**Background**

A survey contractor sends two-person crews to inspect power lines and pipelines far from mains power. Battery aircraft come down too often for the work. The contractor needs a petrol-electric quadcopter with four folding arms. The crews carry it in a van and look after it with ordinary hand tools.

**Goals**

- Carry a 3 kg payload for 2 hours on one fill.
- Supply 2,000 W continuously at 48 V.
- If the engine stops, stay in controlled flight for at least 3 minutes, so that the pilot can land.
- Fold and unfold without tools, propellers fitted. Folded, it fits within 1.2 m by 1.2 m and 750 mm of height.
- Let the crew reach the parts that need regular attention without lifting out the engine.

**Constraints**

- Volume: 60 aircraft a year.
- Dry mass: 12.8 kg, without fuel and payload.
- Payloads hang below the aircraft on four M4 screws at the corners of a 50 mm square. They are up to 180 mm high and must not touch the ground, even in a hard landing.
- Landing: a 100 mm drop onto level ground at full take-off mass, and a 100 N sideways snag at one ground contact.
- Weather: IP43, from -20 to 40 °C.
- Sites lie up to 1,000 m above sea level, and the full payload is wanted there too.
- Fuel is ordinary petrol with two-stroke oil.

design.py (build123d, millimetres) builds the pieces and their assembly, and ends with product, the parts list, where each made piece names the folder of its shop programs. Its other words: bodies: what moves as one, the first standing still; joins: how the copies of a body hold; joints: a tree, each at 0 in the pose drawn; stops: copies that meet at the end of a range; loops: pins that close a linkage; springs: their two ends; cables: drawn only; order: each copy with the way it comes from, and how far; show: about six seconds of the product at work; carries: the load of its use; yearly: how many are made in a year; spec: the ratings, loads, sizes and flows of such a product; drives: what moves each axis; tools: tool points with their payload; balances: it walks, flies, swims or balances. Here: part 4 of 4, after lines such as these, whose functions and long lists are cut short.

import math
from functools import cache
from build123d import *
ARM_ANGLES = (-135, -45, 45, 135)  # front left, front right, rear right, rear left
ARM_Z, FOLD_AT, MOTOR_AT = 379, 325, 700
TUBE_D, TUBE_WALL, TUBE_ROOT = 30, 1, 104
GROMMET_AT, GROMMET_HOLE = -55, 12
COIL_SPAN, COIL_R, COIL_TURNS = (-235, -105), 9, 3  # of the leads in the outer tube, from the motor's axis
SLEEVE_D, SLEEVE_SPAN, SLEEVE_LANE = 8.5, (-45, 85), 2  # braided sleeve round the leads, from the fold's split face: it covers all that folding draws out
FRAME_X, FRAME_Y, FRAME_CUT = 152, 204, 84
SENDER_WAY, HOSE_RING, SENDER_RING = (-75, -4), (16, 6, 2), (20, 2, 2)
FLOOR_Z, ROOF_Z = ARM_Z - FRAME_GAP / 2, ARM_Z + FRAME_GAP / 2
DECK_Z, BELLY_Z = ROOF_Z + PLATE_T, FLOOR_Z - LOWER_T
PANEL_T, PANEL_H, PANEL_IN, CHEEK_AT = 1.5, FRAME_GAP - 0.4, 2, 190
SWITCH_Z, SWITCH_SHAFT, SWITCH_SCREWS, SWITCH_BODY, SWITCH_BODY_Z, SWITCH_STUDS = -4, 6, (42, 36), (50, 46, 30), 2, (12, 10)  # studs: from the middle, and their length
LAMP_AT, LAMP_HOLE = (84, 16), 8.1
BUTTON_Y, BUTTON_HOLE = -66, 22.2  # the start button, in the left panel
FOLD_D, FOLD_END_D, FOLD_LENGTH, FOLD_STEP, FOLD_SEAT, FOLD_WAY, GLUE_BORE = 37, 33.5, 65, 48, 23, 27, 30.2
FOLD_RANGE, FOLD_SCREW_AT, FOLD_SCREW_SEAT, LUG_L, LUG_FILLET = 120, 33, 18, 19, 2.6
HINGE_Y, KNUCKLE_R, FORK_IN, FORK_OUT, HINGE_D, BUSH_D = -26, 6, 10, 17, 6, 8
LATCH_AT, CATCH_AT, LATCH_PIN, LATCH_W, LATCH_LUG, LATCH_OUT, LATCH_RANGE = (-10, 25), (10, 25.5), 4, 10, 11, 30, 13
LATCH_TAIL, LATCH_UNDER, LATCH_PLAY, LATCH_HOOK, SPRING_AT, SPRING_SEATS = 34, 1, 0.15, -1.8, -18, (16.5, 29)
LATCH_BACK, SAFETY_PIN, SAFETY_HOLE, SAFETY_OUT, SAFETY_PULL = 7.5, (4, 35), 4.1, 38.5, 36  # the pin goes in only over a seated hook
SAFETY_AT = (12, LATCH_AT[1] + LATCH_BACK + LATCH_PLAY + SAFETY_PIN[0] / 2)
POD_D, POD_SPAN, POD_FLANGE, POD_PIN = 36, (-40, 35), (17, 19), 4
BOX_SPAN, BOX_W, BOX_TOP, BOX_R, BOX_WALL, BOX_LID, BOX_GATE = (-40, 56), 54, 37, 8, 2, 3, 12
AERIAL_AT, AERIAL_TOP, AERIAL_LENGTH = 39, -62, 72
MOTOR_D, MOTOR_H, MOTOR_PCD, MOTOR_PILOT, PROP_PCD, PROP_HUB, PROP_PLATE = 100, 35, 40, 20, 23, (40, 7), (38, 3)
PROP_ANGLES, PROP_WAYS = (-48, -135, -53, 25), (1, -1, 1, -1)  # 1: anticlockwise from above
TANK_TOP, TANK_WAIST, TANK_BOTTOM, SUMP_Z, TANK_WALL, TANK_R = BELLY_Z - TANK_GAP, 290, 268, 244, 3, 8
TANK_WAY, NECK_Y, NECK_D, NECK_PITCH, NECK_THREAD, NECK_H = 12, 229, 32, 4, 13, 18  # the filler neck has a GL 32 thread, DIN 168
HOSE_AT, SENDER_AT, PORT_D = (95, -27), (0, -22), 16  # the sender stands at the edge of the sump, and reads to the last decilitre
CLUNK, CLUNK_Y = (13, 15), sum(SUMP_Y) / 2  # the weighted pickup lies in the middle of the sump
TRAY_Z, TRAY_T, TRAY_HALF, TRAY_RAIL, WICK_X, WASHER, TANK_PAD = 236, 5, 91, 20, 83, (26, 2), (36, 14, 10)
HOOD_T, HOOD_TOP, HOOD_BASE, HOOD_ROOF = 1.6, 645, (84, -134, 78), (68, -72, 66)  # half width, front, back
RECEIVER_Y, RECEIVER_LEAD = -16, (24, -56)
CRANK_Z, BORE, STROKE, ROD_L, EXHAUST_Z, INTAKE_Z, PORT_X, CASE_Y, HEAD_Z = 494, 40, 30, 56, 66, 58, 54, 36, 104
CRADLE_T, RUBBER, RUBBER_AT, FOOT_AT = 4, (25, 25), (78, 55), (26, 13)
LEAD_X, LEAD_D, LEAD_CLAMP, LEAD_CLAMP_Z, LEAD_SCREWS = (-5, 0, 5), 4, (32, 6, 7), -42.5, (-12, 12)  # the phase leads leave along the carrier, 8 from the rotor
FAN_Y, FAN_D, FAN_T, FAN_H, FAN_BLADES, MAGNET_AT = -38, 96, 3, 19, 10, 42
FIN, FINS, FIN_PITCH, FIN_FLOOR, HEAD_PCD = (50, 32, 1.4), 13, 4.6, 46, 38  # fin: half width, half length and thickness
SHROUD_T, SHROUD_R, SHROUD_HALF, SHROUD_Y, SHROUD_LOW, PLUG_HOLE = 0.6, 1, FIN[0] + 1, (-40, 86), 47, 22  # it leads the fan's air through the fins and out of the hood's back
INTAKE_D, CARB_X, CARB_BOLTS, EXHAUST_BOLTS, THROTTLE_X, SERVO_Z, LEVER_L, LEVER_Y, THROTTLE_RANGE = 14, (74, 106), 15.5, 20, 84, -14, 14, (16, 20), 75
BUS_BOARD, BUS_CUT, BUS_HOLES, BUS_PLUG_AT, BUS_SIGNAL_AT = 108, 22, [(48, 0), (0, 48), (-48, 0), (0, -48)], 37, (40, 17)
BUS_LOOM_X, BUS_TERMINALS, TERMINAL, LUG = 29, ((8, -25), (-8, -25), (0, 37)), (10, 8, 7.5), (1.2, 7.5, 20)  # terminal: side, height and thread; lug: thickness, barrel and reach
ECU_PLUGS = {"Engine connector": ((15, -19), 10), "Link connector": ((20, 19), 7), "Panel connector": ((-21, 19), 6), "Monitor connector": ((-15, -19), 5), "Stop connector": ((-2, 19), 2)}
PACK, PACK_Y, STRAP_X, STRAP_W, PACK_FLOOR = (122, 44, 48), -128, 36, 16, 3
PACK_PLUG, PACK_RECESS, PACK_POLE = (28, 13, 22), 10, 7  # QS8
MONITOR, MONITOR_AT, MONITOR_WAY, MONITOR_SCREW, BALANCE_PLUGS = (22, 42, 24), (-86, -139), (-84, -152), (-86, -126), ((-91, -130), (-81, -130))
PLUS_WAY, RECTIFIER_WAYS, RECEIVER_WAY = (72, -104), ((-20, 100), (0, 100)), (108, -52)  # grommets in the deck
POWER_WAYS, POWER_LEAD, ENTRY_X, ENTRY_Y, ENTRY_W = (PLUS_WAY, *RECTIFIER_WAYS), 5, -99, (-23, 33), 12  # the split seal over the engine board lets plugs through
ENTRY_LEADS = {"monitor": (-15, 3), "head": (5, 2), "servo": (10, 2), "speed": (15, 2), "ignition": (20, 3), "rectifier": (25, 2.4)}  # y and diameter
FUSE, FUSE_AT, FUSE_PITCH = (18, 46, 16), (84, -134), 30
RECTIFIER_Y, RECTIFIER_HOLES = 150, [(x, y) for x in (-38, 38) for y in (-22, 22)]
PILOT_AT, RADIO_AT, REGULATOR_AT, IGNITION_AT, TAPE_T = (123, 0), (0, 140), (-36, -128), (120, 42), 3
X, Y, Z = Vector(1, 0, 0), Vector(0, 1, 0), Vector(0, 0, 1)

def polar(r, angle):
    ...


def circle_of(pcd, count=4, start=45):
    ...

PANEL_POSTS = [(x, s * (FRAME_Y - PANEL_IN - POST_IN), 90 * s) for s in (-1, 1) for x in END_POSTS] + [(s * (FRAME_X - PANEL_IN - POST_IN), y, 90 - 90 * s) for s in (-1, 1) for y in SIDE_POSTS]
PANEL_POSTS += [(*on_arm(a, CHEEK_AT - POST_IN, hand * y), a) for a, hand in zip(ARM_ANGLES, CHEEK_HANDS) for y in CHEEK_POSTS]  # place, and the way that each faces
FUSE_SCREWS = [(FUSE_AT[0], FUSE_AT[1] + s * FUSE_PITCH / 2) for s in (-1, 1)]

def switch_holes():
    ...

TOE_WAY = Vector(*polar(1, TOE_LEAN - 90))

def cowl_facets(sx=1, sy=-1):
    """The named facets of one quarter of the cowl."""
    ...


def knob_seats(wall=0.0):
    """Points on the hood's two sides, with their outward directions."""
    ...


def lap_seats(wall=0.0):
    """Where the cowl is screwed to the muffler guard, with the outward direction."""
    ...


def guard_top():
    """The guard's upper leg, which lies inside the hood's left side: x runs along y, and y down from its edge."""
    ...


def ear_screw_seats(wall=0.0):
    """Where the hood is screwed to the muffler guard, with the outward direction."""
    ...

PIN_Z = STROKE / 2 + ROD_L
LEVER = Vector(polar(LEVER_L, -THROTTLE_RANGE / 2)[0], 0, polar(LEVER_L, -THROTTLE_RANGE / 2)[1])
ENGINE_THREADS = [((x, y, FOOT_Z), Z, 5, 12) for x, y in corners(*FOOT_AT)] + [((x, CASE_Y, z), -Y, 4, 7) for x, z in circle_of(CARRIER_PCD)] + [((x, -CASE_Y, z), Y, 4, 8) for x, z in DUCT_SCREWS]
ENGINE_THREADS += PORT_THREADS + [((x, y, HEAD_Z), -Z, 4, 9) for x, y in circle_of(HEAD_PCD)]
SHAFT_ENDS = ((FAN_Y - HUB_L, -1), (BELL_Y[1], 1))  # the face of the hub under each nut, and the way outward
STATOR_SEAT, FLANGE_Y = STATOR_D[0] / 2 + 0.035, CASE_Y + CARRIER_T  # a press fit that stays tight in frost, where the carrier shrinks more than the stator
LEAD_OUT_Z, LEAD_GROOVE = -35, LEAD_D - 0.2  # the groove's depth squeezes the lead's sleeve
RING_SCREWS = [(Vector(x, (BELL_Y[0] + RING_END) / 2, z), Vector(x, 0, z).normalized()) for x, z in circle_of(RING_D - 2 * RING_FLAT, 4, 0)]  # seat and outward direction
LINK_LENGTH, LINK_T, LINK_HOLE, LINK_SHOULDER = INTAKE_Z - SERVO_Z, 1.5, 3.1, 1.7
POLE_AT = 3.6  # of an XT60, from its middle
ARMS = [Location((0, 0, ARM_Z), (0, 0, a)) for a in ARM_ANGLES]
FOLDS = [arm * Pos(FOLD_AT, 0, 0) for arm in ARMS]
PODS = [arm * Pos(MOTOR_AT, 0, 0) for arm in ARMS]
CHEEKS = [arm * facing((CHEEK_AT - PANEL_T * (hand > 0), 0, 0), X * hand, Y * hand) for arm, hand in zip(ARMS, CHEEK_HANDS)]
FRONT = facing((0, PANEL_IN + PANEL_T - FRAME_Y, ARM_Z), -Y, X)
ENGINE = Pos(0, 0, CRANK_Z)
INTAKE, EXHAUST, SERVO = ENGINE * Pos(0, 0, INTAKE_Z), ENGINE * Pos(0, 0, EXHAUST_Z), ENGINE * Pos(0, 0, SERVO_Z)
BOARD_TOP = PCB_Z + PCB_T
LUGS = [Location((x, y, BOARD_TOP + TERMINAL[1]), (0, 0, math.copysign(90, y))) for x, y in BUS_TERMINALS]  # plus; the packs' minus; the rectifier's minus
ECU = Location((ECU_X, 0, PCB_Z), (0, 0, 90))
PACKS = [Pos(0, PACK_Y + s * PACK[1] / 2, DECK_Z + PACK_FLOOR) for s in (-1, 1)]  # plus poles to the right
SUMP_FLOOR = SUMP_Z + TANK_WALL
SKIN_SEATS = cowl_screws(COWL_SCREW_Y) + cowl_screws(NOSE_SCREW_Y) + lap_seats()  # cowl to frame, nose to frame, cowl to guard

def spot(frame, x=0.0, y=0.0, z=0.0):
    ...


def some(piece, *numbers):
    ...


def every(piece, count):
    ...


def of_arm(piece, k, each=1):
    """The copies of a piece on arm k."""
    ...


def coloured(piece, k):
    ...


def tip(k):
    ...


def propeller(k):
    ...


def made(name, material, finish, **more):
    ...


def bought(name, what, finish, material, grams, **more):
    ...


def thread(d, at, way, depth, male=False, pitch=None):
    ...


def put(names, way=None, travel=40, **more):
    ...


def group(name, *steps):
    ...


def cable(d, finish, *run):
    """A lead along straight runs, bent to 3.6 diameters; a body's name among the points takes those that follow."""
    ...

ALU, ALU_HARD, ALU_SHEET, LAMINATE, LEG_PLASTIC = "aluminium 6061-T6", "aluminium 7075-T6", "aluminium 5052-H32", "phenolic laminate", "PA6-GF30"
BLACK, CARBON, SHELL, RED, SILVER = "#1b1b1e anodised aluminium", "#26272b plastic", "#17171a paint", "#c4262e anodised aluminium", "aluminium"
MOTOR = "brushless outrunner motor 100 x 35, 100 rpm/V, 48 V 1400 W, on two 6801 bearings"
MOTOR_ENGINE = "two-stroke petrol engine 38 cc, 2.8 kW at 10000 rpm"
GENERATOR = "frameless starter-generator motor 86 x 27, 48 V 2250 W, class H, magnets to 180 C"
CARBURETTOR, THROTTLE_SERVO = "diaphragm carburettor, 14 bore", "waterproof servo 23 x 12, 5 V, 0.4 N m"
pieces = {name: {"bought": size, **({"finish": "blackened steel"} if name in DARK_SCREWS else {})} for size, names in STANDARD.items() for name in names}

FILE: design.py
for entry in (
    *(made(name, ALU, BLACK) for name in ("Panel post", "Root saddle", "Root cap", "Frame post", "Leg mount", "Hub plate", "Tank washer", "Tank stool")),
    *(made(name, ALU_HARD, BLACK) for name in ("Lower plate", "Upper plate")), *(made(name, ALU_HARD, SILVER) for name in ("Stator carrier", "Generator bell")),
    *(made(name, ALU, "#2b2d32 anodised aluminium") for name in ("Inner tube", "Outer tube")),
    *(made(name, LAMINATE, CARBON) for name in ("Front panel", "Rear panel", "Side panel", "Button panel", "Cheek panel", "Lamp panel", "Payload tray")),
    *(made(f"{end} {name}", ALU_HARD, finish, folder=name.replace(" ", "_")) for end, finish in (("Front", RED), ("Rear", BLACK)) for name in ("inner socket", "outer socket", "latch")),
    *(made(name, ALU, SILVER) for name in ("Motor clamp", "Controller box", "Hanger", "Tray spacer", "Cradle", "Fan", "Fan duct", "Nut plate")),
    *(made(name, ALU_SHEET, SILVER) for name in ("Cowl bracket", "Heat shield", "Muffler guard", "Cylinder shroud", "Shroud floor", "Servo bracket")),
    *(made(name, "ASA", SHELL) for name in ("Cowl", "Nose", "Hood", "Top housing")),
    *(made(name, "resin", "#6e1c24 paint") for name in ("Right eye bezel", "Left eye bezel")),
    *(made(name, LEG_PLASTIC, "#2c323c plastic") for name in ("Right leg shell", "Left leg shell")), made("Foot", "rubber NR", "#30353c rubber"),
    made("Tank", "HDPE", "#c6dccb plastic"),
    made("Latch spring", "stainless steel 304", "stainless steel"), made("Hinge pin", "alloy steel 42CrMo4", "nickel"), made("Hinge bush", "stainless steel 420", "stainless steel"),
    made("Lamp dome", "PETG", "#dde5e8 plastic"), made("Aerial holder", "ASA", "#9a9c9e plastic"), *(made(name, LAMINATE, "#5a3420 plastic") for name in ("Heat spacer", "Lead clamp")),
    made("Throttle link", "brass C260", "brass"), made("Exhaust gasket", "copper", "copper"), made("Tank pad", "foam", "black foam"), made("Damping pad", "foam", "grey foam"),
    made("Pack tray", "ASA", "black plastic"), made("Bus board", "FR4", "green plastic"), made("Engine board", "FR4", "green plastic"),
    bought("Motor base", MOTOR, SILVER, "aluminium", 52, threads=[thread(4, (x, y, 0), Z, 6.5) for x, y in circle_of(MOTOR_PCD)]),
    bought("Motor winding", MOTOR, "copper", "copper", 190), bought("Motor bearing", MOTOR, "steel", "steel", 6), bought("Magnet ring", MOTOR, "#161618 paint", "steel", 92),
    bought("Motor bell", MOTOR, SILVER, "aluminium", 54, threads=[thread(3, (x, y, MOTOR_H), -Z, 7) for x, y in circle_of(PROP_PCD)]),
    bought("Propeller CCW", "carbon propeller 32 x 11 inch, anticlockwise", "#3b3a38 plastic", "carbon fibre", 110), bought("Propeller CW", "carbon propeller 32 x 11 inch, clockwise", "#3b3a38 plastic", "carbon fibre", 110),
    bought("Speed controller", "potted brushless speed controller 60 V 60 A", "black plastic", "aluminium", 55), bought("Grommet", "rubber grommet for a 12 hole", "black rubber", "rubber", 0.4),
    bought("Tip lamp", "LED lamp module 12 V 1 W", "white plastic", "PC", 3), bought("Aerial", "stub antenna 900 MHz with lead", "black plastic", "ABS", 12),
    bought("Filler neck", "spin-weld filler neck GL 32 for a 25 hole", "#c6dccb plastic", "HDPE", 8, threads=[thread(NECK_D, (0, 0, NECK_H), -Z, NECK_THREAD, True, NECK_PITCH)]),
    bought("Tank cap", "fuel cap GL 32 with seal, two-way breather (in at 5 mbar, relief at 20 mbar) and roll-over ball", "black plastic", "acetal (POM)", 14, threads=[thread(NECK_D, (0, 0, 0), -Z, NECK_THREAD - 1, False, NECK_PITCH)]),
    bought("Safety pin", "detent pin 4 x 35 with pull ring and lanyard", "blackened steel", "stainless steel", 5), bought("Tank grommet", "tank grommet for a 6 hose in a 16 hole", "black rubber", "rubber NBR", 3),
    bought("Fuel pickup", "weighted fuel clunk with felt filter, for a hose of 3 bore", "brass", "brass", 14), bought("Level sender", "capacitive fuel level sensor 5 V with 16 grommet", "black rubber", "rubber NBR", 18),
    bought("Static wick", "static discharge wick", "black plastic", "PA6", 1), bought("Satellite receiver", "GNSS receiver with compass, 5 V", "black plastic", "ABS", 35),
    bought("Isolator", "rubber vibration mount 25 x 25, M5", "black rubber", "rubber", 22, threads=[thread(5, (0, 0, 0), Z, 8), thread(5, (0, 0, RUBBER[1]), -Z, 8)]),
    bought("Engine block", MOTOR_ENGINE, SILVER, "aluminium", 860, threads=[thread(d, at, way, depth) for at, way, d, depth in ENGINE_THREADS] + [thread(10, (0, 0, HEAD_Z), -Z, 10, False, 1), thread(8, (MAGNET_AT, -CASE_Y, 0), Y, 3, False, 0.75)]),
    bought("Main bearing", MOTOR_ENGINE, "steel", "steel", 22), bought("Connecting rod", MOTOR_ENGINE, "steel", "steel", 36), bought("Piston", MOTOR_ENGINE, SILVER, "aluminium", 56),
    bought("Crankshaft", MOTOR_ENGINE, "steel", "steel", 333, threads=[thread(8, (0, face - s, 0), Y * s, 14, True) for face, s in SHAFT_ENDS]),
    bought("Spark plug", "spark plug CM-6, M10 x 1", "steel", "steel", 14, threads=[thread(10, (0, 0, 0), -Z, 9, True, 1)]), bought("Plug cap", "shielded spark plug cap", "black rubber", "silicone", 14),
    bought("Generator stator", GENERATOR, "copper", "copper", 615), bought("Generator magnets", GENERATOR, "steel", "steel", 229), bought("Key", "parallel key DIN 6885 3 x 3 x 12", "steel", "steel", 1),
    bought("Speed sensor", "Hall speed sensor 5 V, M8 x 0.75", "brass", "brass", 6, threads=[thread(8, (0, 0, 0), Y, 3, True, 0.75)]), bought("Carburettor", CARBURETTOR, SILVER, "aluminium", 100),
    bought("Throttle valve", CARBURETTOR, "brass", "brass", 8, threads=[thread(2, LEVER + Y * LEVER_Y[1], -Y, 4)]), bought("Air filter", "foam air filter 42 x 71 with band clamp", "#2c2c2a rubber", "foam", 30),
    bought("Servo", THROTTLE_SERVO, "black plastic", "PA6", 18), bought("Servo horn", THROTTLE_SERVO, SILVER, "aluminium", 2, threads=[thread(2, LEVER + Y * LEVER_Y[1], -Y, 4)]),
    bought("Link screw", "shoulder screw M2, shoulder 3 x 1.7", "stainless steel", "stainless steel", 0.4, threads=[thread(2, (0, 0, -LINK_SHOULDER), -Z, 3, True)]),
    bought("Thrust ring", "support ring DIN 988 10 x 16 x 1.2, hardened", "steel", "spring steel", 1.2), bought("Intake gasket", "carburettor gasket, aramid fibre 0.5", "#4a5a48 plastic", "aramid fibre", 0.6),
    bought("Hood knob", "knob screw M4 x 6, plastic head on a steel stud", "black plastic", "PA6-GF30", 3, threads=[thread(4, (0, 0, 0), -Z, 6, True)]),
    bought("Cowl washer", "silicone washer 3.2 x 7 x 1", "black rubber", "silicone", 0.04), bought("Deck grommet", "rubber grommet, bore 6, for a 12 hole", "black rubber", "rubber NBR", 0.8),
    bought("Power grommet", "slit rubber grommet, bore 5, for a 12 hole", "black rubber", "rubber NBR", 0.8), bought("Lead grommet", "slit rubber grommet, bore 2, for a 12 hole", "black rubber", "rubber NBR", 0.9),
    bought("Cable entry", "split rubber cable entry grommet for six leads, IP54, for a 12 x 56 slot", "black rubber", "rubber NBR", 5), bought("Terminal boot", "insulating boot for an M5 lug", "black rubber", "silicone", 1.5),
    bought("Head sensor", "cylinder head temperature sensor, PT1000, M4", "brass", "brass", 2.5, threads=[thread(4, (0, 0, 0), -Z, 7, True)]),
    bought("Main fuse", "MIDI fuse 58 V 125 A in a covered holder", "black plastic", "PA6", 32, threads=[thread(3, (0, s * FUSE_PITCH / 2, 0), Z, 8) for s in (-1, 1)]),
    bought("Timing magnet", "samarium-cobalt magnet 4 x 2, to 250 C", "nickel", "SmCo", 0.2),
    bought("Muffler", "canister muffler for a 38 cc engine", "chrome", "stainless steel", 300), bought("Ignition module", "potted CDI ignition module 12 V 6 W", "aluminium", "aluminium", 100),
    bought("Rectifier", "potted synchronous three-phase rectifier and starter 100 V 80 A, with its own fan", SILVER, "aluminium", 275, threads=[thread(3, (x, y, 0), Z, 8) for x, y in RECTIFIER_HOLES]),
    bought("Buffer pack", "lithium polymer battery 6S 22.2 V 4000 mAh 45C with protection and thermistor", "#b9bcc0 plastic", "PVC", 560), bought("Pack strap", "hook-and-loop strap 16 wide", "black fabric", "fabric", 5),
    bought("Pack plug", "QS8 anti-spark plug 150 A", "black plastic", "PA6", 10), bought("Balance connector", "JST JWPF 8-way sealed header and plug, IPX7", "white plastic", "PA6", 2.5),
    bought("Pack monitor", "potted cell balancer and monitor with two isolated 6S channels, thermistor inputs and a Hall current sensor 150 A", "black plastic", "ABS", 35, threads=[thread(3, Vector(MONITOR_SCREW) - Vector(MONITOR_AT), Z, 8)]),
    bought("Bus terminal", "board screw terminal M5, 16 pins, 150 A", "tin", "brass", 5, threads=[thread(5, (0, 0, TERMINAL[1]), -Z, TERMINAL[2])]), bought("Cable lug", "ring lug M5 for 8 AWG", "tin", "copper", 3),
    bought("Flight controller", "flight controller 5 V with gyros, accelerometers and barometer", "#d8641e plastic", "ABS", 75),
    bought("Radio", "data and control radio 900 MHz 12 V 5 W with a switched output, normally open", "black plastic", "aluminium", 70),
    bought("Regulator", "DC-DC regulator 60 V to 12 V 3 A and 5 V 5 A", "#30508c paint", "aluminium", 45), bought("Power socket", "XT60 board socket 60 A", "yellow plastic", "PA6", 3.5),
    bought("Power plug", "XT60 angled plug 60 A", "yellow plastic", "PA6", 4), bought("Signal connector", "JST XH 8-way header and plug", "white plastic", "PA6", 2),
    *(bought(name, f"JST XH {ways}-way header and plug", "white plastic", "PA6", ways / 4) for name, (_, ways) in ECU_PLUGS.items()),
    bought("Regulator connector", "JST VH 5-way header and plug, 10 A", "white plastic", "PA6", 3),
    bought("Arm connector", "JST PH 3-way header and plug", "white plastic", "PA6", 0.5), bought("Status lamp", "LED panel lamp 8, blue, 5 V", "#2f6ea8 plastic", "PC", 3),
    bought("Start button", "sealed push button switch 22, 5 V", BLACK, "aluminium", 25, threads=[thread(22, (0, 0, 0), -Z, 14, True, 1)]),
    bought("Main switch", "rotary main switch 60 V 150 A with precharge", "black plastic", "PA6", 110, threads=[thread(3, (x, y, 0), -Z, 7) for x, y in switch_holes()]),
    bought("Switch knob", "pointer knob 28 for a 6 shaft with a flat", "#c4262e plastic", "PA6", 5),
    bought("Panel nut", "panel nut M22 x 1", "brass", "brass", 4, threads=[thread(22, (0, 0, 0), Z, 3, False, 1)]),
    bought("Floor mesh", "woven stainless mesh, wire 0.25, openings 0.8, cut to shape", "stainless steel", "stainless steel", 31),
    bought("Root mesh", "woven stainless mesh, wire 0.25, openings 0.8, cut to 42 x 42", "stainless steel", "stainless steel", 1.3),
    bought("Hose ring", "rubber washer 16 x 6 x 2", "black rubber", "rubber NBR", 0.4), bought("Sender ring", "cross-slit rubber washer 20 x 2 x 2", "black rubber", "rubber NBR", 0.7),
):
    pieces |= entry

DECK_SEALS = ["Deck grommet-1", *every("Power grommet", 3), "Lead grommet-1", "Cable entry-1"]
BUS_PARTS = [*every("Power socket", 4), *every("Bus terminal", 3), *every("Arm connector", 6), "Signal connector-1", "Regulator connector-1"]
ECU_PARTS = [f"{name}-1" for name in ECU_PLUGS]
ENGINE_UNIT = ["Engine block-1", *every("Main bearing", 2), "Crankshaft-1", "Connecting rod-1", "Piston-1"]
bodies = {
    "frame": ["Lower plate-1"],
    "crank": ["Crankshaft-1", "Generator bell-1", "Generator magnets-1", "Fan-1", "Thrust ring-1", *every("Ring screw", 4), *(name for piece in ("Timing magnet", "Key", "Shaft washer", "Shaft nut") for name in every(piece, 2))],
    "rod": ["Connecting rod-1"], "piston": ["Piston-1"], "horn": ["Servo horn-1", "Link screw-1"], "link": ["Throttle link-1"], "valve": ["Throttle valve-1", "Link screw-2"]}
link_at = (THROTTLE_X + LEVER.X, LEVER_Y[1] + 0.85, LEVER.Z)
joints = [
    {"name": "crank", "type": "hinge", "on": "frame", "moves": "crank", "at": spot(ENGINE), "axis": list(Y)},
    {"name": "big end", "type": "hinge", "on": "crank", "moves": "rod", "at": spot(ENGINE, z=STROKE / 2), "axis": list(Y)},
    {"name": "piston", "type": "slide", "on": "frame", "moves": "piston", "at": spot(ENGINE, z=PIN_Z), "axis": list(Z), "range": [-STROKE, 0]},
    {"name": "throttle servo", "type": "hinge", "on": "frame", "moves": "horn", "at": spot(SERVO, THROTTLE_X, 12), "axis": list(-Y), "range": [0, THROTTLE_RANGE]},
    {"name": "throttle link", "type": "hinge", "on": "horn", "moves": "link", "at": spot(SERVO, *link_at), "axis": list(Y)},
    {"name": "throttle valve", "type": "hinge", "on": "frame", "moves": "valve", "at": spot(INTAKE, THROTTLE_X, 10), "axis": list(-Y), "range": [0, THROTTLE_RANGE]}]
# The starter-generator only starts the crank; once it fires, the piston drives the crank and the machine generates
drives = [{"joint": "crank", "by": ["Generator stator-1", "Generator magnets-1"], "rated": 2.2, "peak": 3.9, "speed": 60000}, {"joint": "throttle servo", "by": ["Servo-1", "Servo horn-1"], "rated": 0.2, "peak": 0.4, "speed": 600}]
joins = [
    ["Generator stator-1", "Stator carrier-1", "press"], ["Generator magnets-1", "Generator bell-1", "press"],
    ["Plug cap-1", "Spark plug-1", "press"],  # it also clips on the terminal
    ["Air filter-1", "Carburettor-1", "clamp"],  # the band is drawn as part of the neck
    ["Tank grommet-1", "Tank-1", "snap"], ["Level sender-1", "Tank-1", "snap"], ["Filler neck-1", "Tank-1", "weld"], ["Static wick-1", "Payload tray-1", "glue"], ["Switch knob-1", "Main switch-1", "press"],
    ["Right eye bezel-1", "Nose-1", "glue"], ["Left eye bezel-1", "Nose-1", "glue"], ["Satellite receiver-1", "Hood-1", "glue"], ["Status lamp-1", "Lamp panel-1", "glue"]]
for names, host, how in (
        (every("Hood insert", 2), "Hood-1", "press"), (every("Tray insert", 2), "Pack tray-1", "press"),  # knurled, and melted in
        (every("Shield nut", 2), "Heat shield-1", "press"), (every("Guard nut", 4), "Muffler guard-1", "press"), (every("Standoff", 8), "Lower plate-1", "press"),  # self-clinching
        (every("Timing magnet", 2), "Fan-1", "glue"),  # epoxy to 200 C
        (every("Shroud rivet", 4), "Shroud floor-1", "stake"), (every("Nut plate", 2), "Cowl-1", "glue"), (DECK_SEALS, "Upper plate-1", "snap"),
        (BUS_PARTS, "Bus board-1", "solder"), (ECU_PARTS, "Engine board-1", "solder"), (every("Balance connector", 2), "Pack monitor-1", "solder"),
        (every("Damping pad", 3), "Lower plate-1", "glue"), (["Damping pad-4"], "Upper plate-1", "glue"), (every("Tank pad", 4), "Lower plate-1", "glue"),
        (["Floor mesh-1", *every("Root mesh", 4)], "Lower plate-1", "glue"), (["Hose ring-1", "Sender ring-1"], "Floor mesh-1", "glue")):
    joins += [[name, host, how] for name in names]
joins += [[f"Power plug-{n}", f"Power socket-{n}", "press"] for n in range(1, 5)] + [[f"Pack plug-{n}", f"Buffer pack-{n}", "press"] for n in (1, 2)]  # held by their sprung contacts
joins += [[f"Terminal boot-{n}", f"Bus terminal-{n}", "press"] for n in (1, 2, 3)]
joins += [[f"{unit}-1", f"Damping pad-{n}", "glue"] for n, unit in enumerate(("Flight controller", "Radio", "Regulator", "Ignition module"), 1)]

ALIGNED = {f"rotor {k}": way * ((a - p + 90) % 180 - 90) for k, (a, p, way) in enumerate(zip(ARM_ANGLES, PROP_ANGLES, PROP_WAYS), 1)}  # blades along their arms
ARM_PLUG_TOP, LOOM_TOP = BOARD_TOP + 8 - ARM_Z, BOARD_TOP + 10
stops, springs, cables, arm_groups, root_steps, arm_steps, leg_steps, propeller_steps = [], [], [], [], [], [], [], []
for k, (arm, fold, pod, angle, way) in enumerate(zip(ARMS, FOLDS, PODS, ARM_ANGLES, PROP_WAYS), 1):
    out, side, nxt = X.rotate(Axis.Z, angle), Y.rotate(Axis.Z, angle), (k - 2) % 4 + 1
    one = lambda piece: f"{piece}-{k}"
    inner, outer, hook, (holder, fitting) = coloured("inner socket", k), coloured("outer socket", k), coloured("latch", k), tip(k)
    (pivot, catch), (inner_screw, outer_screw) = of_arm("Latch pin", k, 2), of_arm("Socket screw", k, 2)
    shells = [one("Right leg shell"), one("Left leg shell")]
    stator, rotor = [one("Motor base"), one("Motor winding"), *of_arm("Motor bearing", k, 2)], [one("Motor bell"), one("Magnet ring")]
    bodies[f"arm {k}"] = [outer, outer_screw, catch, holder, fitting, *stator, *map(one, ("Outer tube", "Hinge bush", "Grommet", "Motor clamp", "Controller box", "Speed controller", "Pod pin")),
                          *of_arm("Box screw", k, 4), *of_arm("Motor screw", k, 4), *of_arm("Pod pinch screw", k, 3), *of_arm("Ear screw", k, 2)]
    bodies[f"rotor {k}"] = [*rotor, propeller(k), one("Hub plate"), *of_arm("Propeller screw", k, 4)]
    bodies[f"latch {k}"], bodies[f"safety pin {k}"] = [hook], [one("Safety pin")]
    # The arms fold together, blades along the tubes. The safety pin, drawn from over the hook, goes through fork and tongue of the folded arm
    clear = {f"{joint} {n}": value for n in (k, nxt) for joint, value in (("safety pin", SAFETY_PULL), ("latch", LATCH_RANGE), ("rotor", ALIGNED[f"rotor {n}"]))} | {f"fold {nxt}": FOLD_RANGE / 2}
    joints += [
        {"name": f"latch {k}", "type": "hinge", "on": "frame", "moves": f"latch {k}", "at": spot(fold, *LATCH_AT), "axis": list(Z), "range": [0, LATCH_RANGE], "after": {f"safety pin {k}": SAFETY_PULL}},
        {"name": f"fold {k}", "type": "hinge", "on": "frame", "moves": f"arm {k}", "at": spot(fold, 0, HINGE_Y), "axis": list(-Z), "range": [0, FOLD_RANGE], "after": clear, "holds_by": [hook, catch]},
        {"name": f"safety pin {k}", "type": "slide", "on": f"arm {k}", "moves": f"safety pin {k}", "at": spot(fold, *SAFETY_AT), "axis": list(Z), "range": [0, SAFETY_PULL], "comes_out": True},
        {"name": f"rotor {k}", "type": "hinge", "on": f"arm {k}", "moves": f"rotor {k}", "at": spot(pod, z=BOX_TOP + 15), "axis": list(Z * way)}]
    drives.append({"joint": f"rotor {k}", "by": [one("Motor winding"), one("Magnet ring")], "rated": 2, "peak": 3.4, "speed": 17400})
    stops += [{"joint": f"fold {k}", "at": 0, "between": [outer, inner]}, {"joint": f"fold {k}", "at": FOLD_RANGE, "between": [outer, one("Stop pin")]},
              *({"joint": f"latch {k}", "at": at, "between": [hook, inner]} for at in (0, LATCH_RANGE)), {"joint": f"safety pin {k}", "at": 0, "between": [one("Safety pin"), outer]}]
    springs.append({"copy": one("Latch spring"), "from": ["frame", spot(fold, LATCH_AT[0] + SPRING_AT, SPRING_SEATS[0])], "to": [f"latch {k}", spot(fold, LATCH_AT[0] + SPRING_AT, SPRING_SEATS[1])]})
    joins += [[one("Inner tube"), inner, "glue"], [one("Outer tube"), outer, "glue"], [one("Hinge bush"), outer, "press"], [catch, outer, "press"], [pivot, inner, "press"], [one("Stop pin"), inner, "press"],
              [one("Fold seal"), inner, "glue"], [one("Root pin"), f"Root cap-{2 * k - 1}", "press"],
              [one("Hinge clip"), one("Hinge pin"), "snap"], [one("Grommet"), one("Outer tube"), "snap"], [one("Motor clamp"), one("Outer tube"), "clamp"], [one("Pod pin"), one("Motor clamp"), "press"],
              [one("Speed controller"), one("Motor clamp"), "glue"], [fitting, holder, "glue"], [*shells, "weld"],
              *([one("Foot"), shell, "glue"] for shell in shells),
              *([name, one("Inner tube"), "clamp"] for name in of_arm("Root cap", k, 2))]

    def along(clock, bunch, *beyond):
        """Through both tubes and the sleeve in the fold, then in loose turns that pay out the 55 that folding takes, on to points about the motor's axis."""
        (start, end), steps, lane = COIL_SPAN, 6 * COIL_TURNS, polar(COIL_R, clock)
        turns = [(start + (end - start) * n / steps, *polar(COIL_R, clock + 60 * n)) for n in range(steps + 1)]
        bunched = [spot(fold, x, *polar(SLEEVE_LANE, bunch)) for x in (SLEEVE_SPAN[0] - 5, FOLD_SEAT, SLEEVE_SPAN[1] + 2)]
        return [spot(arm, TUBE_ROOT - 12, *lane), spot(fold, -2 * FOLD_LENGTH, *lane), bunched[0], f"arm {k}", *bunched[1:], *(spot(pod, *p) for p in (*turns, *beyond))]

    cables.append(cable(SLEEVE_D, "black fabric", spot(fold, SLEEVE_SPAN[0]), spot(fold, -FOLD_SEAT), f"arm {k}", spot(fold, FOLD_SEAT), spot(fold, SLEEVE_SPAN[1])))
    for s, colour in ((1, "red rubber"), (-1, "black rubber")):
        rise = [(GROMMET_AT + 1.3, 1.8 * s, -6), (GROMMET_AT + 1.3, 1.8 * s, 25), (-27, 1.8 * s, 25)]
        cables.append(cable(3.4, colour, spot(arm, BUS_PLUG_AT + 6, POLE_AT * s), spot(arm, BUS_PLUG_AT + 20, POLE_AT * s), *along(18 * s - 90, 60 * s - 90, *rise)))
    apart = -35 if k == 3 else 35  # the two thin leads lie side by side over the two thick ones
    rise = [(GROMMET_AT - 28, 0, 0), (GROMMET_AT - 2.4, 0, 0), (GROMMET_AT - 2.4, 0, 28.3), (-27, 0, 28.3)]
    cables.append(cable(2.2, "white rubber", spot(arm, *BUS_SIGNAL_AT, ARM_PLUG_TOP), spot(arm, *BUS_SIGNAL_AT, 0), *along(90, 90 - apart, *rise)))
    for y in (-4, 0, 4):
        cables.append(cable(2.6, "black rubber", f"arm {k}", spot(pod, 22, y, 25), spot(pod, 34, y, 25), spot(pod, 34, y, BOX_TOP)))
    if k < 3:
        start = [spot(arm, BUS_SIGNAL_AT[0], -BUS_SIGNAL_AT[1], z) for z in (ARM_PLUG_TOP, 0)]
        cables.append(cable(2, "grey rubber", *start, *along(180, 90 + apart, (GROMMET_AT - 10, -6, -6), (POD_SPAN[1] + 0.5, -6, -6))))
    else:
        s = math.copysign(1, out.X)
        start = [(28 * s, RADIO_AT[1] - 23, FLOOR_Z + 14), (28 * s, 85, FLOOR_Z + 14), spot(arm, 66, 14 * s, -8)]
        cables.append(cable(1.8, "grey rubber", *start, *along(90 - 90 * s, 90 + apart, (GROMMET_AT, 7 * s, -8), (-20, 0, -9), (AERIAL_AT, 0, -5), (AERIAL_AT, 0, AERIAL_TOP + 10))))

    arm_groups += [
        group(f"clamp {k}", put(one("Motor clamp")), put(one("Speed controller"), Z)),
        group(f"pod {k}", put(one("Controller box")), put(stator + rotor, Z), put(of_arm("Motor screw", k, 4), -Z), put(f"@clamp {k}", -Z), put(of_arm("Box screw", k, 4), -Z, 60)),
        group(f"tip {k}", put(holder), put(fitting, -out if k < 3 else -Z)),
        group(f"outer arm {k}", put(outer), put(one("Hinge bush"), Z), put(catch, Z), put(one("Outer tube"), out, 60), put(outer_screw, Z), put(one("Grommet"), Z), put(f"@pod {k}", out, 100),
              put(one("Pod pin"), side, 90), put(of_arm("Pod pinch screw", k, 3), -side, 60), put(f"@tip {k}", out), *(put(name, side * s, 50) for name, s in zip(of_arm("Ear screw", k, 2), (-1, 1)))),
        group(f"arm {k}", put(inner), put(one("Inner tube"), -out, 60), put(inner_screw, Z), put(one("Stop pin"), Z), put(one("Fold seal"), out), put(f"@outer arm {k}", out), put(one("Hinge pin"), Z, 50), put(one("Hinge clip"), -side, 20),
              put(one("Latch spring"), side, 30), put(hook, side, 30), put(pivot, Z), put(one("Safety pin"), Z, 50)),
        group(f"root {k}", put(one("Leg mount")), put(f"Root saddle-{2 * k}", -out), put(of_arm("Mount screw", k, 2), -out)),
        group(f"cap {k}", put(f"Root cap-{2 * k - 1}"), put(one("Root pin"), Z)),
        group(f"leg {k}", put(shells[0]), put(shells[1], side), put(one("Foot"), out * TOE_WAY.X + Z * TOE_WAY.Y))]
    root_steps += [put(f"@root {k}", Z, 80), put(f"Root saddle-{2 * k - 1}", Z)]
    arm_steps.append(put(f"@arm {k}", out, 150))
    leg_steps += [put(f"@leg {k}", -Z, 70), put(one("Leg bolt"), -side, 45), put(one("Leg nut"), side, 20), put(one("Leg pinch screw"), -side, 30)]
    propeller_steps += [put(propeller(k), Z), put(one("Hub plate"), Z), put(of_arm("Propeller screw", k, 4), Z)]

# Flight: with 3 kg of payload and 3 litres of fuel, enough for 2 hours, it takes off at 19.4 kg. Each rotor then hovers at 2100 rpm, 1.8 N m and 48 N, on 1870 W for all four,
#   and gives 95 N at 2900 rpm, 3.4 N m and 25 A. The avionics take 30 W, and the fuel burnt saves 160 W each hour.
#   The engine's 2.8 kW put 2200 W on the bus, of which hover takes 86 %; at 1000 m they put 2040 W there, and hover takes 1990 W at take-off.
#   So the packs' 178 Wh stay full for climbs, gusts and a landing without the engine.
# Fuel: the tank takes 5.8 litres, for flights without payload. Its floor drains to the sump, where the pickup stays covered down to 0.25 litres at 15 degrees nose down or to a side.
# Cooling: the fan draws 30 l/s through the nose and drives it from its scroll through all twelve fin gaps, over and under the ports' necks, and out of the hood's back,
#   so that the cylinder's heat never enters the room of the packs: 1300 mm2 of passage, 23 m/s, 1 kPa, and 0.1 m2 of fin.
#   The bell's vanes cool the generator, and the rectifier has its own fan; their 250 W leave with the same air, and warm the room by 10 K.
# Supply rails
#   48 V bus, 46 A at most from the rectifier, 100 A peak with the two packs in series: 8 AWG in PTFE, 150 A plugs, and bolted lugs under boots.
#   The 125 A fuse lies in the string's outer plus lead, with nothing beside it; the monitor's two channels are isolated, so no balance lead bridges the link between the packs.
#   The plus leads of rectifier and packs meet on the main switch's input. Off, it cuts the rotors, the regulator and so the ignition by wire, and leaves the rectifier its buffer.
#   12 V 3 A and 5 V 5 A from the regulator, which hangs on the bus behind a 3 A fuse; both return to the bus board on the regulator's loom.
# Loads and inputs. Grey leads are looms of several cores; plugs in line and ties are left out
#   Each rotor motor: its own 60 A controller, three phase leads; two 14 AWG leads (25 A peak) from an XT60 on the bus board, and a pulse lead from the flight controller's loom.
#   Starter-generator: three 12 AWG leads to the rectifier, whose starter stage the engine board commands.
#   Engine board (12 V, 5 V and the bus's divided voltage on the flight controller's loom): holds 48 V by the throttle servo, switches the ignition module's supply and hands it the speed
#   sensor's pulse, drives the status lamp, and reads the level sender, head sensor, start button and pack monitor.
#   It throttles back when the packs take more than 8 A (2 C), pass 50 C, or a cell reaches 4.2 V. The pack monitor balances the cells through each pack's own lead.
#   The radio's stop contact is open at rest, and closes only on the pilot's command: it then cuts the ignition, whatever the processor does. With the link lost the engine runs on.
#   Tip lamps: 12 V from the bus board, each behind its own 0.25 A fuse. Radio (12 V, two aerial leads) and satellite receiver (5 V): from the flight controller.
PACK_TOP, ARCH_Z, RECTIFIER_FACE = DECK_Z + PACK_FLOOR + PACK[2] - PACK_RECESS + PACK_PLUG[2], 492, RECTIFIER_Y - 30
(FRONT_PACK, REAR_PACK), STUD_Y, STUD_X = (pack.position.Y for pack in PACKS), FRONT.position.Y + SWITCH_BODY[2] + SWITCH_STUDS[1], SWITCH_STUDS[0]
PLUS_LUG, PACK_LUG, RECTIFIER_LUG = (spot(lug, LUG[2], 0, LUG[1] / 2) for lug in LUGS)
PILOT_TOP, UNIT_TOP, LUG_Z, CLUNK_Z = FLOOR_Z + TAPE_T + 15, FLOOR_Z + TAPE_T + 16, PLUS_LUG[2], SUMP_FLOOR + CLUNK[0] / 2
SENSOR_AT, BARB = polar(HEAD_PCD / 2, -135), (CARB_X[0] + 5, -23, CRANK_Z + INTAKE_Z - 16)


def arch(pole, y, to):
    """From a pole of a pack's plug, up and over."""
    return (pole * PACK_POLE, y, PACK_TOP), (pole * PACK_POLE, y, ARCH_Z), (*to, ARCH_Z)


def into_board(plug, along, z):
    """Down from a height into one of the engine board's plugs."""
    (x, y), _ = ECU_PLUGS[f"{plug} connector"]
    x, y, _ = spot(ECU, x + along, y)
    return (x, y, z), (x, y, LOOM_TOP)


def through_entry(lead, z, *run):
    """A lead from the engine room, which ends from a height down through the deck's seal."""
    y, d = ENTRY_LEADS[lead]
    return cable(d, "grey rubber", *run, (ENTRY_X, y, z), (ENTRY_X, y, LOOM_TOP))


(RECTIFIER_PLUS, RECTIFIER_MINUS), FUSE_TOP, RECTIFIER_Z = RECTIFIER_WAYS, DECK_Z + FUSE[2], DECK_Z + 19
cables += [
    # The string: minus, front pack, link, rear pack, fuse, main switch
    cable(POWER_LEAD, "black rubber", *arch(-1, FRONT_PACK, MONITOR_WAY), (*MONITOR_WAY, 376), (PACK_LUG[0], -80, 376), (PACK_LUG[0], -58, LUG_Z), PACK_LUG),
    cable(POWER_LEAD, "blue rubber", *arch(1, FRONT_PACK, (-PACK_POLE, REAR_PACK)), (-PACK_POLE, REAR_PACK, PACK_TOP)),
    cable(POWER_LEAD, "red rubber", *arch(1, REAR_PACK, FUSE_SCREWS[1]), (*FUSE_SCREWS[1], FUSE_TOP)),
    cable(POWER_LEAD, "red rubber", (*FUSE_SCREWS[0], FUSE_TOP), (*FUSE_SCREWS[0], 446), (*PLUS_WAY, 446), (*PLUS_WAY, 384), (20, -122, 384), (-STUD_X, -140, 384), (-STUD_X, STUD_Y, 384)),
    cable(POWER_LEAD, "red rubber", (STUD_X, STUD_Y, LUG_Z), (STUD_X, -130, LUG_Z), (PLUS_LUG[0], -70, LUG_Z), PLUS_LUG),
    cable(POWER_LEAD, "red rubber", (RECTIFIER_PLUS[0], RECTIFIER_FACE, RECTIFIER_Z), (*RECTIFIER_PLUS, RECTIFIER_Z), (*RECTIFIER_PLUS, 385), (-20, 50, 385), (-20, 20, 395), (-20, -100, 395), (-STUD_X, -140, 395), (-STUD_X, STUD_Y, 395)),
    cable(POWER_LEAD, "black rubber", (RECTIFIER_MINUS[0], RECTIFIER_FACE, RECTIFIER_Z), (*RECTIFIER_MINUS, RECTIFIER_Z), (*RECTIFIER_MINUS, LUG_Z), RECTIFIER_LUG),
    *(cable(LEAD_D, "yellow rubber", (x, FLANGE_Y + LEAD_D / 2, CRANK_Z + LEAD_OUT_Z), (x, FLANGE_Y + LEAD_D / 2, 422), (x + 26, 100, 424), (x + 26, RECTIFIER_FACE, 424)) for x in LEAD_X),
    *(cable(2.4, "white rubber", (-PACK[0] / 2, y, 455), (-68, y, 461), (x, to, 461), (x, to, DECK_Z + MONITOR[2] + 18)) for (x, to), y in zip(BALANCE_PLUGS, (-136, -124))),
    cable(4, "grey rubber", (-BUS_LOOM_X, 0, BOARD_TOP + 16.5), (-BUS_LOOM_X, 0, 391), (-28, -105, 389), (-28, -105, UNIT_TOP)),
    cable(4, "grey rubber", (BUS_LOOM_X, 0, LOOM_TOP), (BUS_LOOM_X, 0, 389), (110, 30, 389), (110, 30, PILOT_TOP)),
    cable(4, "grey rubber", (126, 26, PILOT_TOP), (126, 26, 402), (80, -3, 402), (-112, -3, 402), *into_board("Link", 0, 402)),
    cable(3, "grey rubber", (124, 41, PILOT_TOP), (124, 41, 397), (70, 58, 397), (20, 128, 397), (20, 128, UNIT_TOP)),
    cable(2, "black rubber", (13, RECEIVER_Y - 21.4, HOOD_TOP + 6), (*RECEIVER_LEAD, HOOD_TOP + 6), (*RECEIVER_LEAD, 625), (56, -72, 604), (56, -72, 525), (*RECEIVER_WAY, 435), (*RECEIVER_WAY, 395), (124, -40, 385), (124, -40, PILOT_TOP)),
    through_entry("ignition", 424, (IGNITION_AT[0] - 16, 20, 424)),
    through_entry("speed", 420, (MAGNET_AT, 12 - CASE_Y, CRANK_Z), (MAGNET_AT, -10, CRANK_Z), (48, -6, 460), (48, -6, 420)),
    through_entry("servo", 417.5, (THROTTLE_X, -12, CRANK_Z + SERVO_Z), (THROTTLE_X, -24, CRANK_Z + SERVO_Z), (61, -27, 455), (61, -27, 417.5)),
    through_entry("rectifier", 420, (-38, RECTIFIER_FACE, 420), (-38, 36, 420)),
    through_entry("monitor", 422, (MONITOR_AT[0], MONITOR_AT[1] + MONITOR[1] / 2, 422), (MONITOR_AT[0], -100, 422), (ENTRY_X, -76, 422)),
    through_entry("head", 450, *((*SENSOR_AT, CRANK_Z + HEAD_Z + SHROUD_T + z) for z in (10, 20)), (-58, -68, 618), (-60, -68, 535), (-90, -45, 490)),
    cable(2, "grey rubber", (PANEL_IN - FRAME_X + 26, BUTTON_Y, ARM_Z), (-112, BUTTON_Y, ARM_Z), (-112, -44, 384), *into_board("Panel", -5, 384)),
    cable(2, "grey rubber", *(spot(CHEEKS[1], *LAMP_AT, z) for z in (12, 35)), (20, -92, 402), (-100, -40, 402), *into_board("Panel", 0, 402)),
    cable(2, "grey rubber", (SENDER_AT[0] - 10.6, SENDER_AT[1], TANK_TOP + 3.5), (*SENDER_WAY, TANK_TOP + 1.5), (*SENDER_WAY, 382), (-108, -4, 382), *into_board("Panel", 5, 382)),
    cable(2, "grey rubber", (-32, 128, UNIT_TOP), (-32, 128, 396), (-48, 40, 396), (-90, 0, 394), *into_board("Stop", 0, 394)),
    cable(5, "black rubber", (120, 62, DECK_Z + TAPE_T + 24), (120, 62, 462), (58, 44, 520), (58, 44, CRANK_Z + HEAD_Z + 23), (0, 44, CRANK_Z + HEAD_Z + 23), (0, 19, CRANK_Z + HEAD_Z + 23)),  # to the spark plug
    # Fuel hose, 3 bore, in one length from the clunk to the carburettor; it is pushed over both barbs and wired on
    cable(6, "yellow rubber", (CLUNK[1] / 2, CLUNK_Y, CLUNK_Z), (36, CLUNK_Y, CLUNK_Z), (*HOSE_AT, 290), (*HOSE_AT, 430), (106, -44, 465), (BARB[0], -48, BARB[2]), BARB),
]


def panel(name, *posts):
    """A panel goes against its posts and is screwed to them at once; a cheek first comes down over its arm."""
    way = X.rotate(Axis.Z, PANEL_POSTS[posts[0] - 1][2])
    arrives = put(name, way, 60) if len(posts) > 1 else put(name, path=[list(way * 18), [0, 0, 70]])
    return arrives, put([screw for n in posts for screw in of_arm("Panel screw", n, 2)], way, 20)


def skin_screws(*numbers):
    return [put(f"{piece}-{n}", SKIN_SEATS[n - 1][1], 20) for n in numbers for piece in ("Cowl washer", "Cowl screw")]


order = [
    *arm_groups,
    group("bus board", put("Bus board-1"), put(BUS_PARTS, Z)),
    group("engine board", put("Engine board-1"), put(ECU_PARTS, Z)),
    group("front", put("Front panel-1"), put("Main switch-1", Y), put(every("Switch screw", 4), -Y), put("Switch knob-1", -Y)),
    group("left side", put("Button panel-1"), put("Start button-1", -X), put("Panel nut-1", X)),
    group("lamp cheek", put("Lamp panel-1"), put("Status lamp-1", X.rotate(Axis.Z, ARM_ANGLES[1]))),
    group("pack tray", put("Pack tray-1"), put(every("Tray insert", 2), -Z)),
    group("monitor", put("Pack monitor-1"), put(every("Balance connector", 2), Z)),
    group("deck", put("Upper plate-1"), put(every("Isolator", 4) + every("Cowl bracket", 6) + DECK_SEALS + ["Rectifier-1", "Main fuse-1", "Damping pad-4"], Z), put("@pack tray", Z), put("@monitor", Z),
          put("Ignition module-1", Z), put(every("Isolator screw", 4) + every("Bracket screw", 12) + every("Rectifier screw", 4) + every("Fuse screw", 2) + every("Pack tray screw", 2) + ["Monitor screw-1"], -Z)),
    group("tank", put("Tank-1"), put("Filler neck-1", Z), put(["Tank grommet-1", "Level sender-1"], Z, 110),
          put("Fuel pickup-1", path=[[0, 0, 76], [75, 0, 0], [0, 160, 0], [-75, 0, 0], [0, NECK_Y - CLUNK_Y - 160, 0], [0, 0, 60]]), put("Tank cap-1", Z)),
    group("tray", put("Payload tray-1"), put("Static wick-1", -Z)),
    group("stator", put("Stator carrier-1"), put("Generator stator-1", Y, 60), put("Lead clamp-1", Y, 60), put(every("Lead clamp screw", 2), Y, 60)),
    group("bell", put("Generator bell-1"), put("Generator magnets-1", -Y), *(put(name, way, 20) for name, (_, way) in zip(every("Ring screw", 4), RING_SCREWS))),
    group("fan", put("Fan-1"), put(every("Timing magnet", 2), Y)),
    group("cradle", put("Cradle-1"), put("Servo bracket-1", Z), put(every("Servo bracket screw", 2), Z, 70), put(["Servo-1", "Servo horn-1"], Y), put(every("Servo screw", 2), Y)),
    group("generating set", put(ENGINE_UNIT), put("Spark plug-1", Z), put("Speed sensor-1", path=[[0, 10, 0], [40, 0, 0]]), put("@stator", Y, 90), put(every("Carrier screw", 4), Y, 90),
          put("Key-2", Z, 50), put("@bell", Y, 80), put("Shaft washer-2", Y), put("Shaft nut-2", Y),
          put("Thrust ring-1", -Y), put("Key-1", Z, 120), put("@fan", -Y), put("Shaft washer-1", -Y), put("Shaft nut-1", -Y), put("Fan duct-1", -Y), put(every("Duct screw", 4), -Y),
          put("@cradle", -Z, 70), put(every("Engine bolt", 4), -Z), put("Intake gasket-1", X, 80), put("Heat spacer-1", X, 80), put("Intake gasket-2", X, 50),
          put(["Carburettor-1", "Throttle valve-1"], X), put(every("Carburettor bolt", 2), X, 100),
          put("Throttle link-1", Y), put(every("Link screw", 2), Y)),
    group("shroud", put("Cylinder shroud-1"), put("Shroud floor-1", -Z), put(some("Shroud rivet", 1, 2), -X, 20), put(some("Shroud rivet", 3, 4), X, 20)),

    group("shield", put("Heat shield-1"), *(put(name, -way, 20) for name, (_, way) in zip(every("Shield nut", 2), knob_seats()))),
    group("hood", put("Hood-1"), put(every("Hood insert", 2), Z), put("@shield", -Z, 110),
          *(put(name, way, 25) for name, (_, way) in zip(every("Hood knob", 2), knob_seats())), put("Satellite receiver-1", Z), put("Top housing-1", Z), put(every("Housing screw", 2), Z, 50)),
    group("guard", put("Muffler guard-1"), *(put(name, -way, 20) for name, (_, way) in zip(every("Guard nut", 4), lap_seats() + ear_screw_seats()))),
    group("cowl", put("Cowl-1"), put(every("Nut plate", 2), -Z, 150), put("@guard", -Y, 180), *skin_screws(7, 8)),
    group("nose", put("Nose-1"), put("Right eye bezel-1", cowl_facets(1, -1)["cheek"].z_dir), put("Left eye bezel-1", cowl_facets(-1, -1)["cheek"].z_dir)),
    put("Lower plate-1"), put(every("Standoff", 8), -Z), put(["Floor mesh-1", *every("Root mesh", 4)], Z), put(["Hose ring-1", "Sender ring-1"], Z), *root_steps, put(every("Saddle screw", 16), -Z, 60),
    put(every("Frame post", 4) + every("Panel post", 12), Z), put(every("Post screw", 4) + every("Panel post screw", 12), -Z, 60),
    put(every("Hanger", 4), -Z), put(every("Hanger screw", 4), Z, 60), put(every("Tank pad", 4), -Z, 100),
    put("@bus board", Z, 60), put("@engine board", Z, 60), put(every("Board screw", 8), Z, 60), put(every("Damping pad", 3), Z, 60), put(["Flight controller-1", "Radio-1", "Regulator-1"], Z, 60),
    *arm_steps, *(put(f"@cap {k}", Z) for k in range(1, 5)), put(some("Root cap", 2, 4, 6, 8), Z), put(every("Clamp bolt", 16), Z), put(every("Power plug", 4) + every("Cable lug", 3), Z), put(every("Lug screw", 3), Z), put(every("Terminal boot", 3), Z),
    *panel("@front", 1, 2), *panel("Rear panel-1", 3, 4), *panel("Cheek panel-1", 9), *panel("@lamp cheek", 10), *panel("Cheek panel-2", 11), *panel("Cheek panel-3", 12),
    put("@deck", Z, 80), put(every("Deck screw", 16) + some("Post screw", 5, 6, 7, 8), Z, 100),
    put("@tank", -Z, 120), put(every("Tank washer", 2) + every("Tank stool", 2), -Z, 50), put(every("Tray spacer", 4), -Z), put("@tray", -Z), put(every("Tray screw", 4), -Z, 60), *leg_steps,
    put("@generating set", Z, 100), put(every("Cradle screw", 4), Z, 220), put("@cowl", Z, 250), *skin_screws(1, 2, 3, 4),
    put("@shroud", Z, 110), put(every("Shroud screw", 3) + ["Head sensor-1"], Z, 50), put("Plug cap-1", Z),
    put("Exhaust gasket-1", -X, 120), put("Muffler-1", -X, 120), put(every("Muffler bolt", 2), -X, 170), put("Air filter-1", X, 50),
    put("@hood", Z, 110), put(every("Hood screw", 2), Z, 110), put(every("Guard screw", 2), guard_top().z_dir, 20),
    # The leads of tank, engine and hood are plugged in through the open sides, which are closed last
    *panel("@left side", 5, 6), *panel("Side panel-1", 7, 8),
    *(put(f"Buffer pack-{n}", path=[[0, 0, 12], [0, -130, 0]]) for n in (2, 1)), put(every("Pack strap", 2), in_place="threaded"), put(every("Pack plug", 2), Z, 20),
    put("@nose", -Y, 140), *skin_screws(5, 6), *propeller_steps]


def all_four(joint, value):
    return {f"{joint} {k}": value for k in range(1, 5)}


product = {
    "name": "Petrol-electric quadcopter",
    "yearly": 60,
    "pieces": pieces,
    "bodies": bodies,
    "joins": joins,
    "joints": joints,
    "stops": stops,
    "springs": springs,
    "loops": [{"between": ["rod", "piston"], "at": spot(ENGINE, z=PIN_Z), "axis": list(Y)}, {"between": ["link", "valve"], "at": spot(INTAKE, *link_at), "axis": list(Y)}],
    "drives": drives,
    "tools": [{"on": "Payload tray-1", "at": [0, 0, TRAY_Z], "payload_kg": 3}],
    "carries": [{"on": ["Payload tray-1"], "newtons": 30}],
    "balances": True,
    "cables": cables,
    "order": order,
    "show": [
        {"move": all_four("safety pin", SAFETY_PULL), "seconds": 0.3},
        {"move": all_four("latch", LATCH_RANGE) | ALIGNED, "seconds": 0.4},
        {"move": all_four("fold", FOLD_RANGE), "seconds": 1.1},
        {"move": all_four("fold", 0), "seconds": 1.1},
        {"move": all_four("latch", 0), "seconds": 0.2},
        {"move": all_four("safety pin", 0), "seconds": 0.3},
        {"light": True, "move": {"crank": 720, "throttle servo": 25}, "seconds": 0.6},
        {"move": all_four("rotor", 2160) | {"crank": 5040, "throttle servo": 60}, "seconds": 2.6, "steady": True}],
    "spec": {"grams": 12800, "volts": 48, "watts": 2000, "ip": 43,
             # from the filler to where the fuel hose leaves the tank
             "flows": [{"of": "petrol", "bar": 0.05, "in": [0, NECK_Y, TANK_TOP + NECK_H - 2], "out": [*HOSE_AT, TANK_TOP + 2], "bore": 3}],
             # a rotor's full thrust; a drop of 10 cm at take-off mass on four feet; a foot that catches in a drifting landing
             "loads": [{"on": "Controller box-1", "newtons": 95, "way": list(Z)}, {"on": "Foot-1", "newtons": 370, "way": list(Z)}, {"on": "Foot-1", "newtons": 100, "way": list(Y.rotate(Axis.Z, ARM_ANGLES[0]))}]},
}
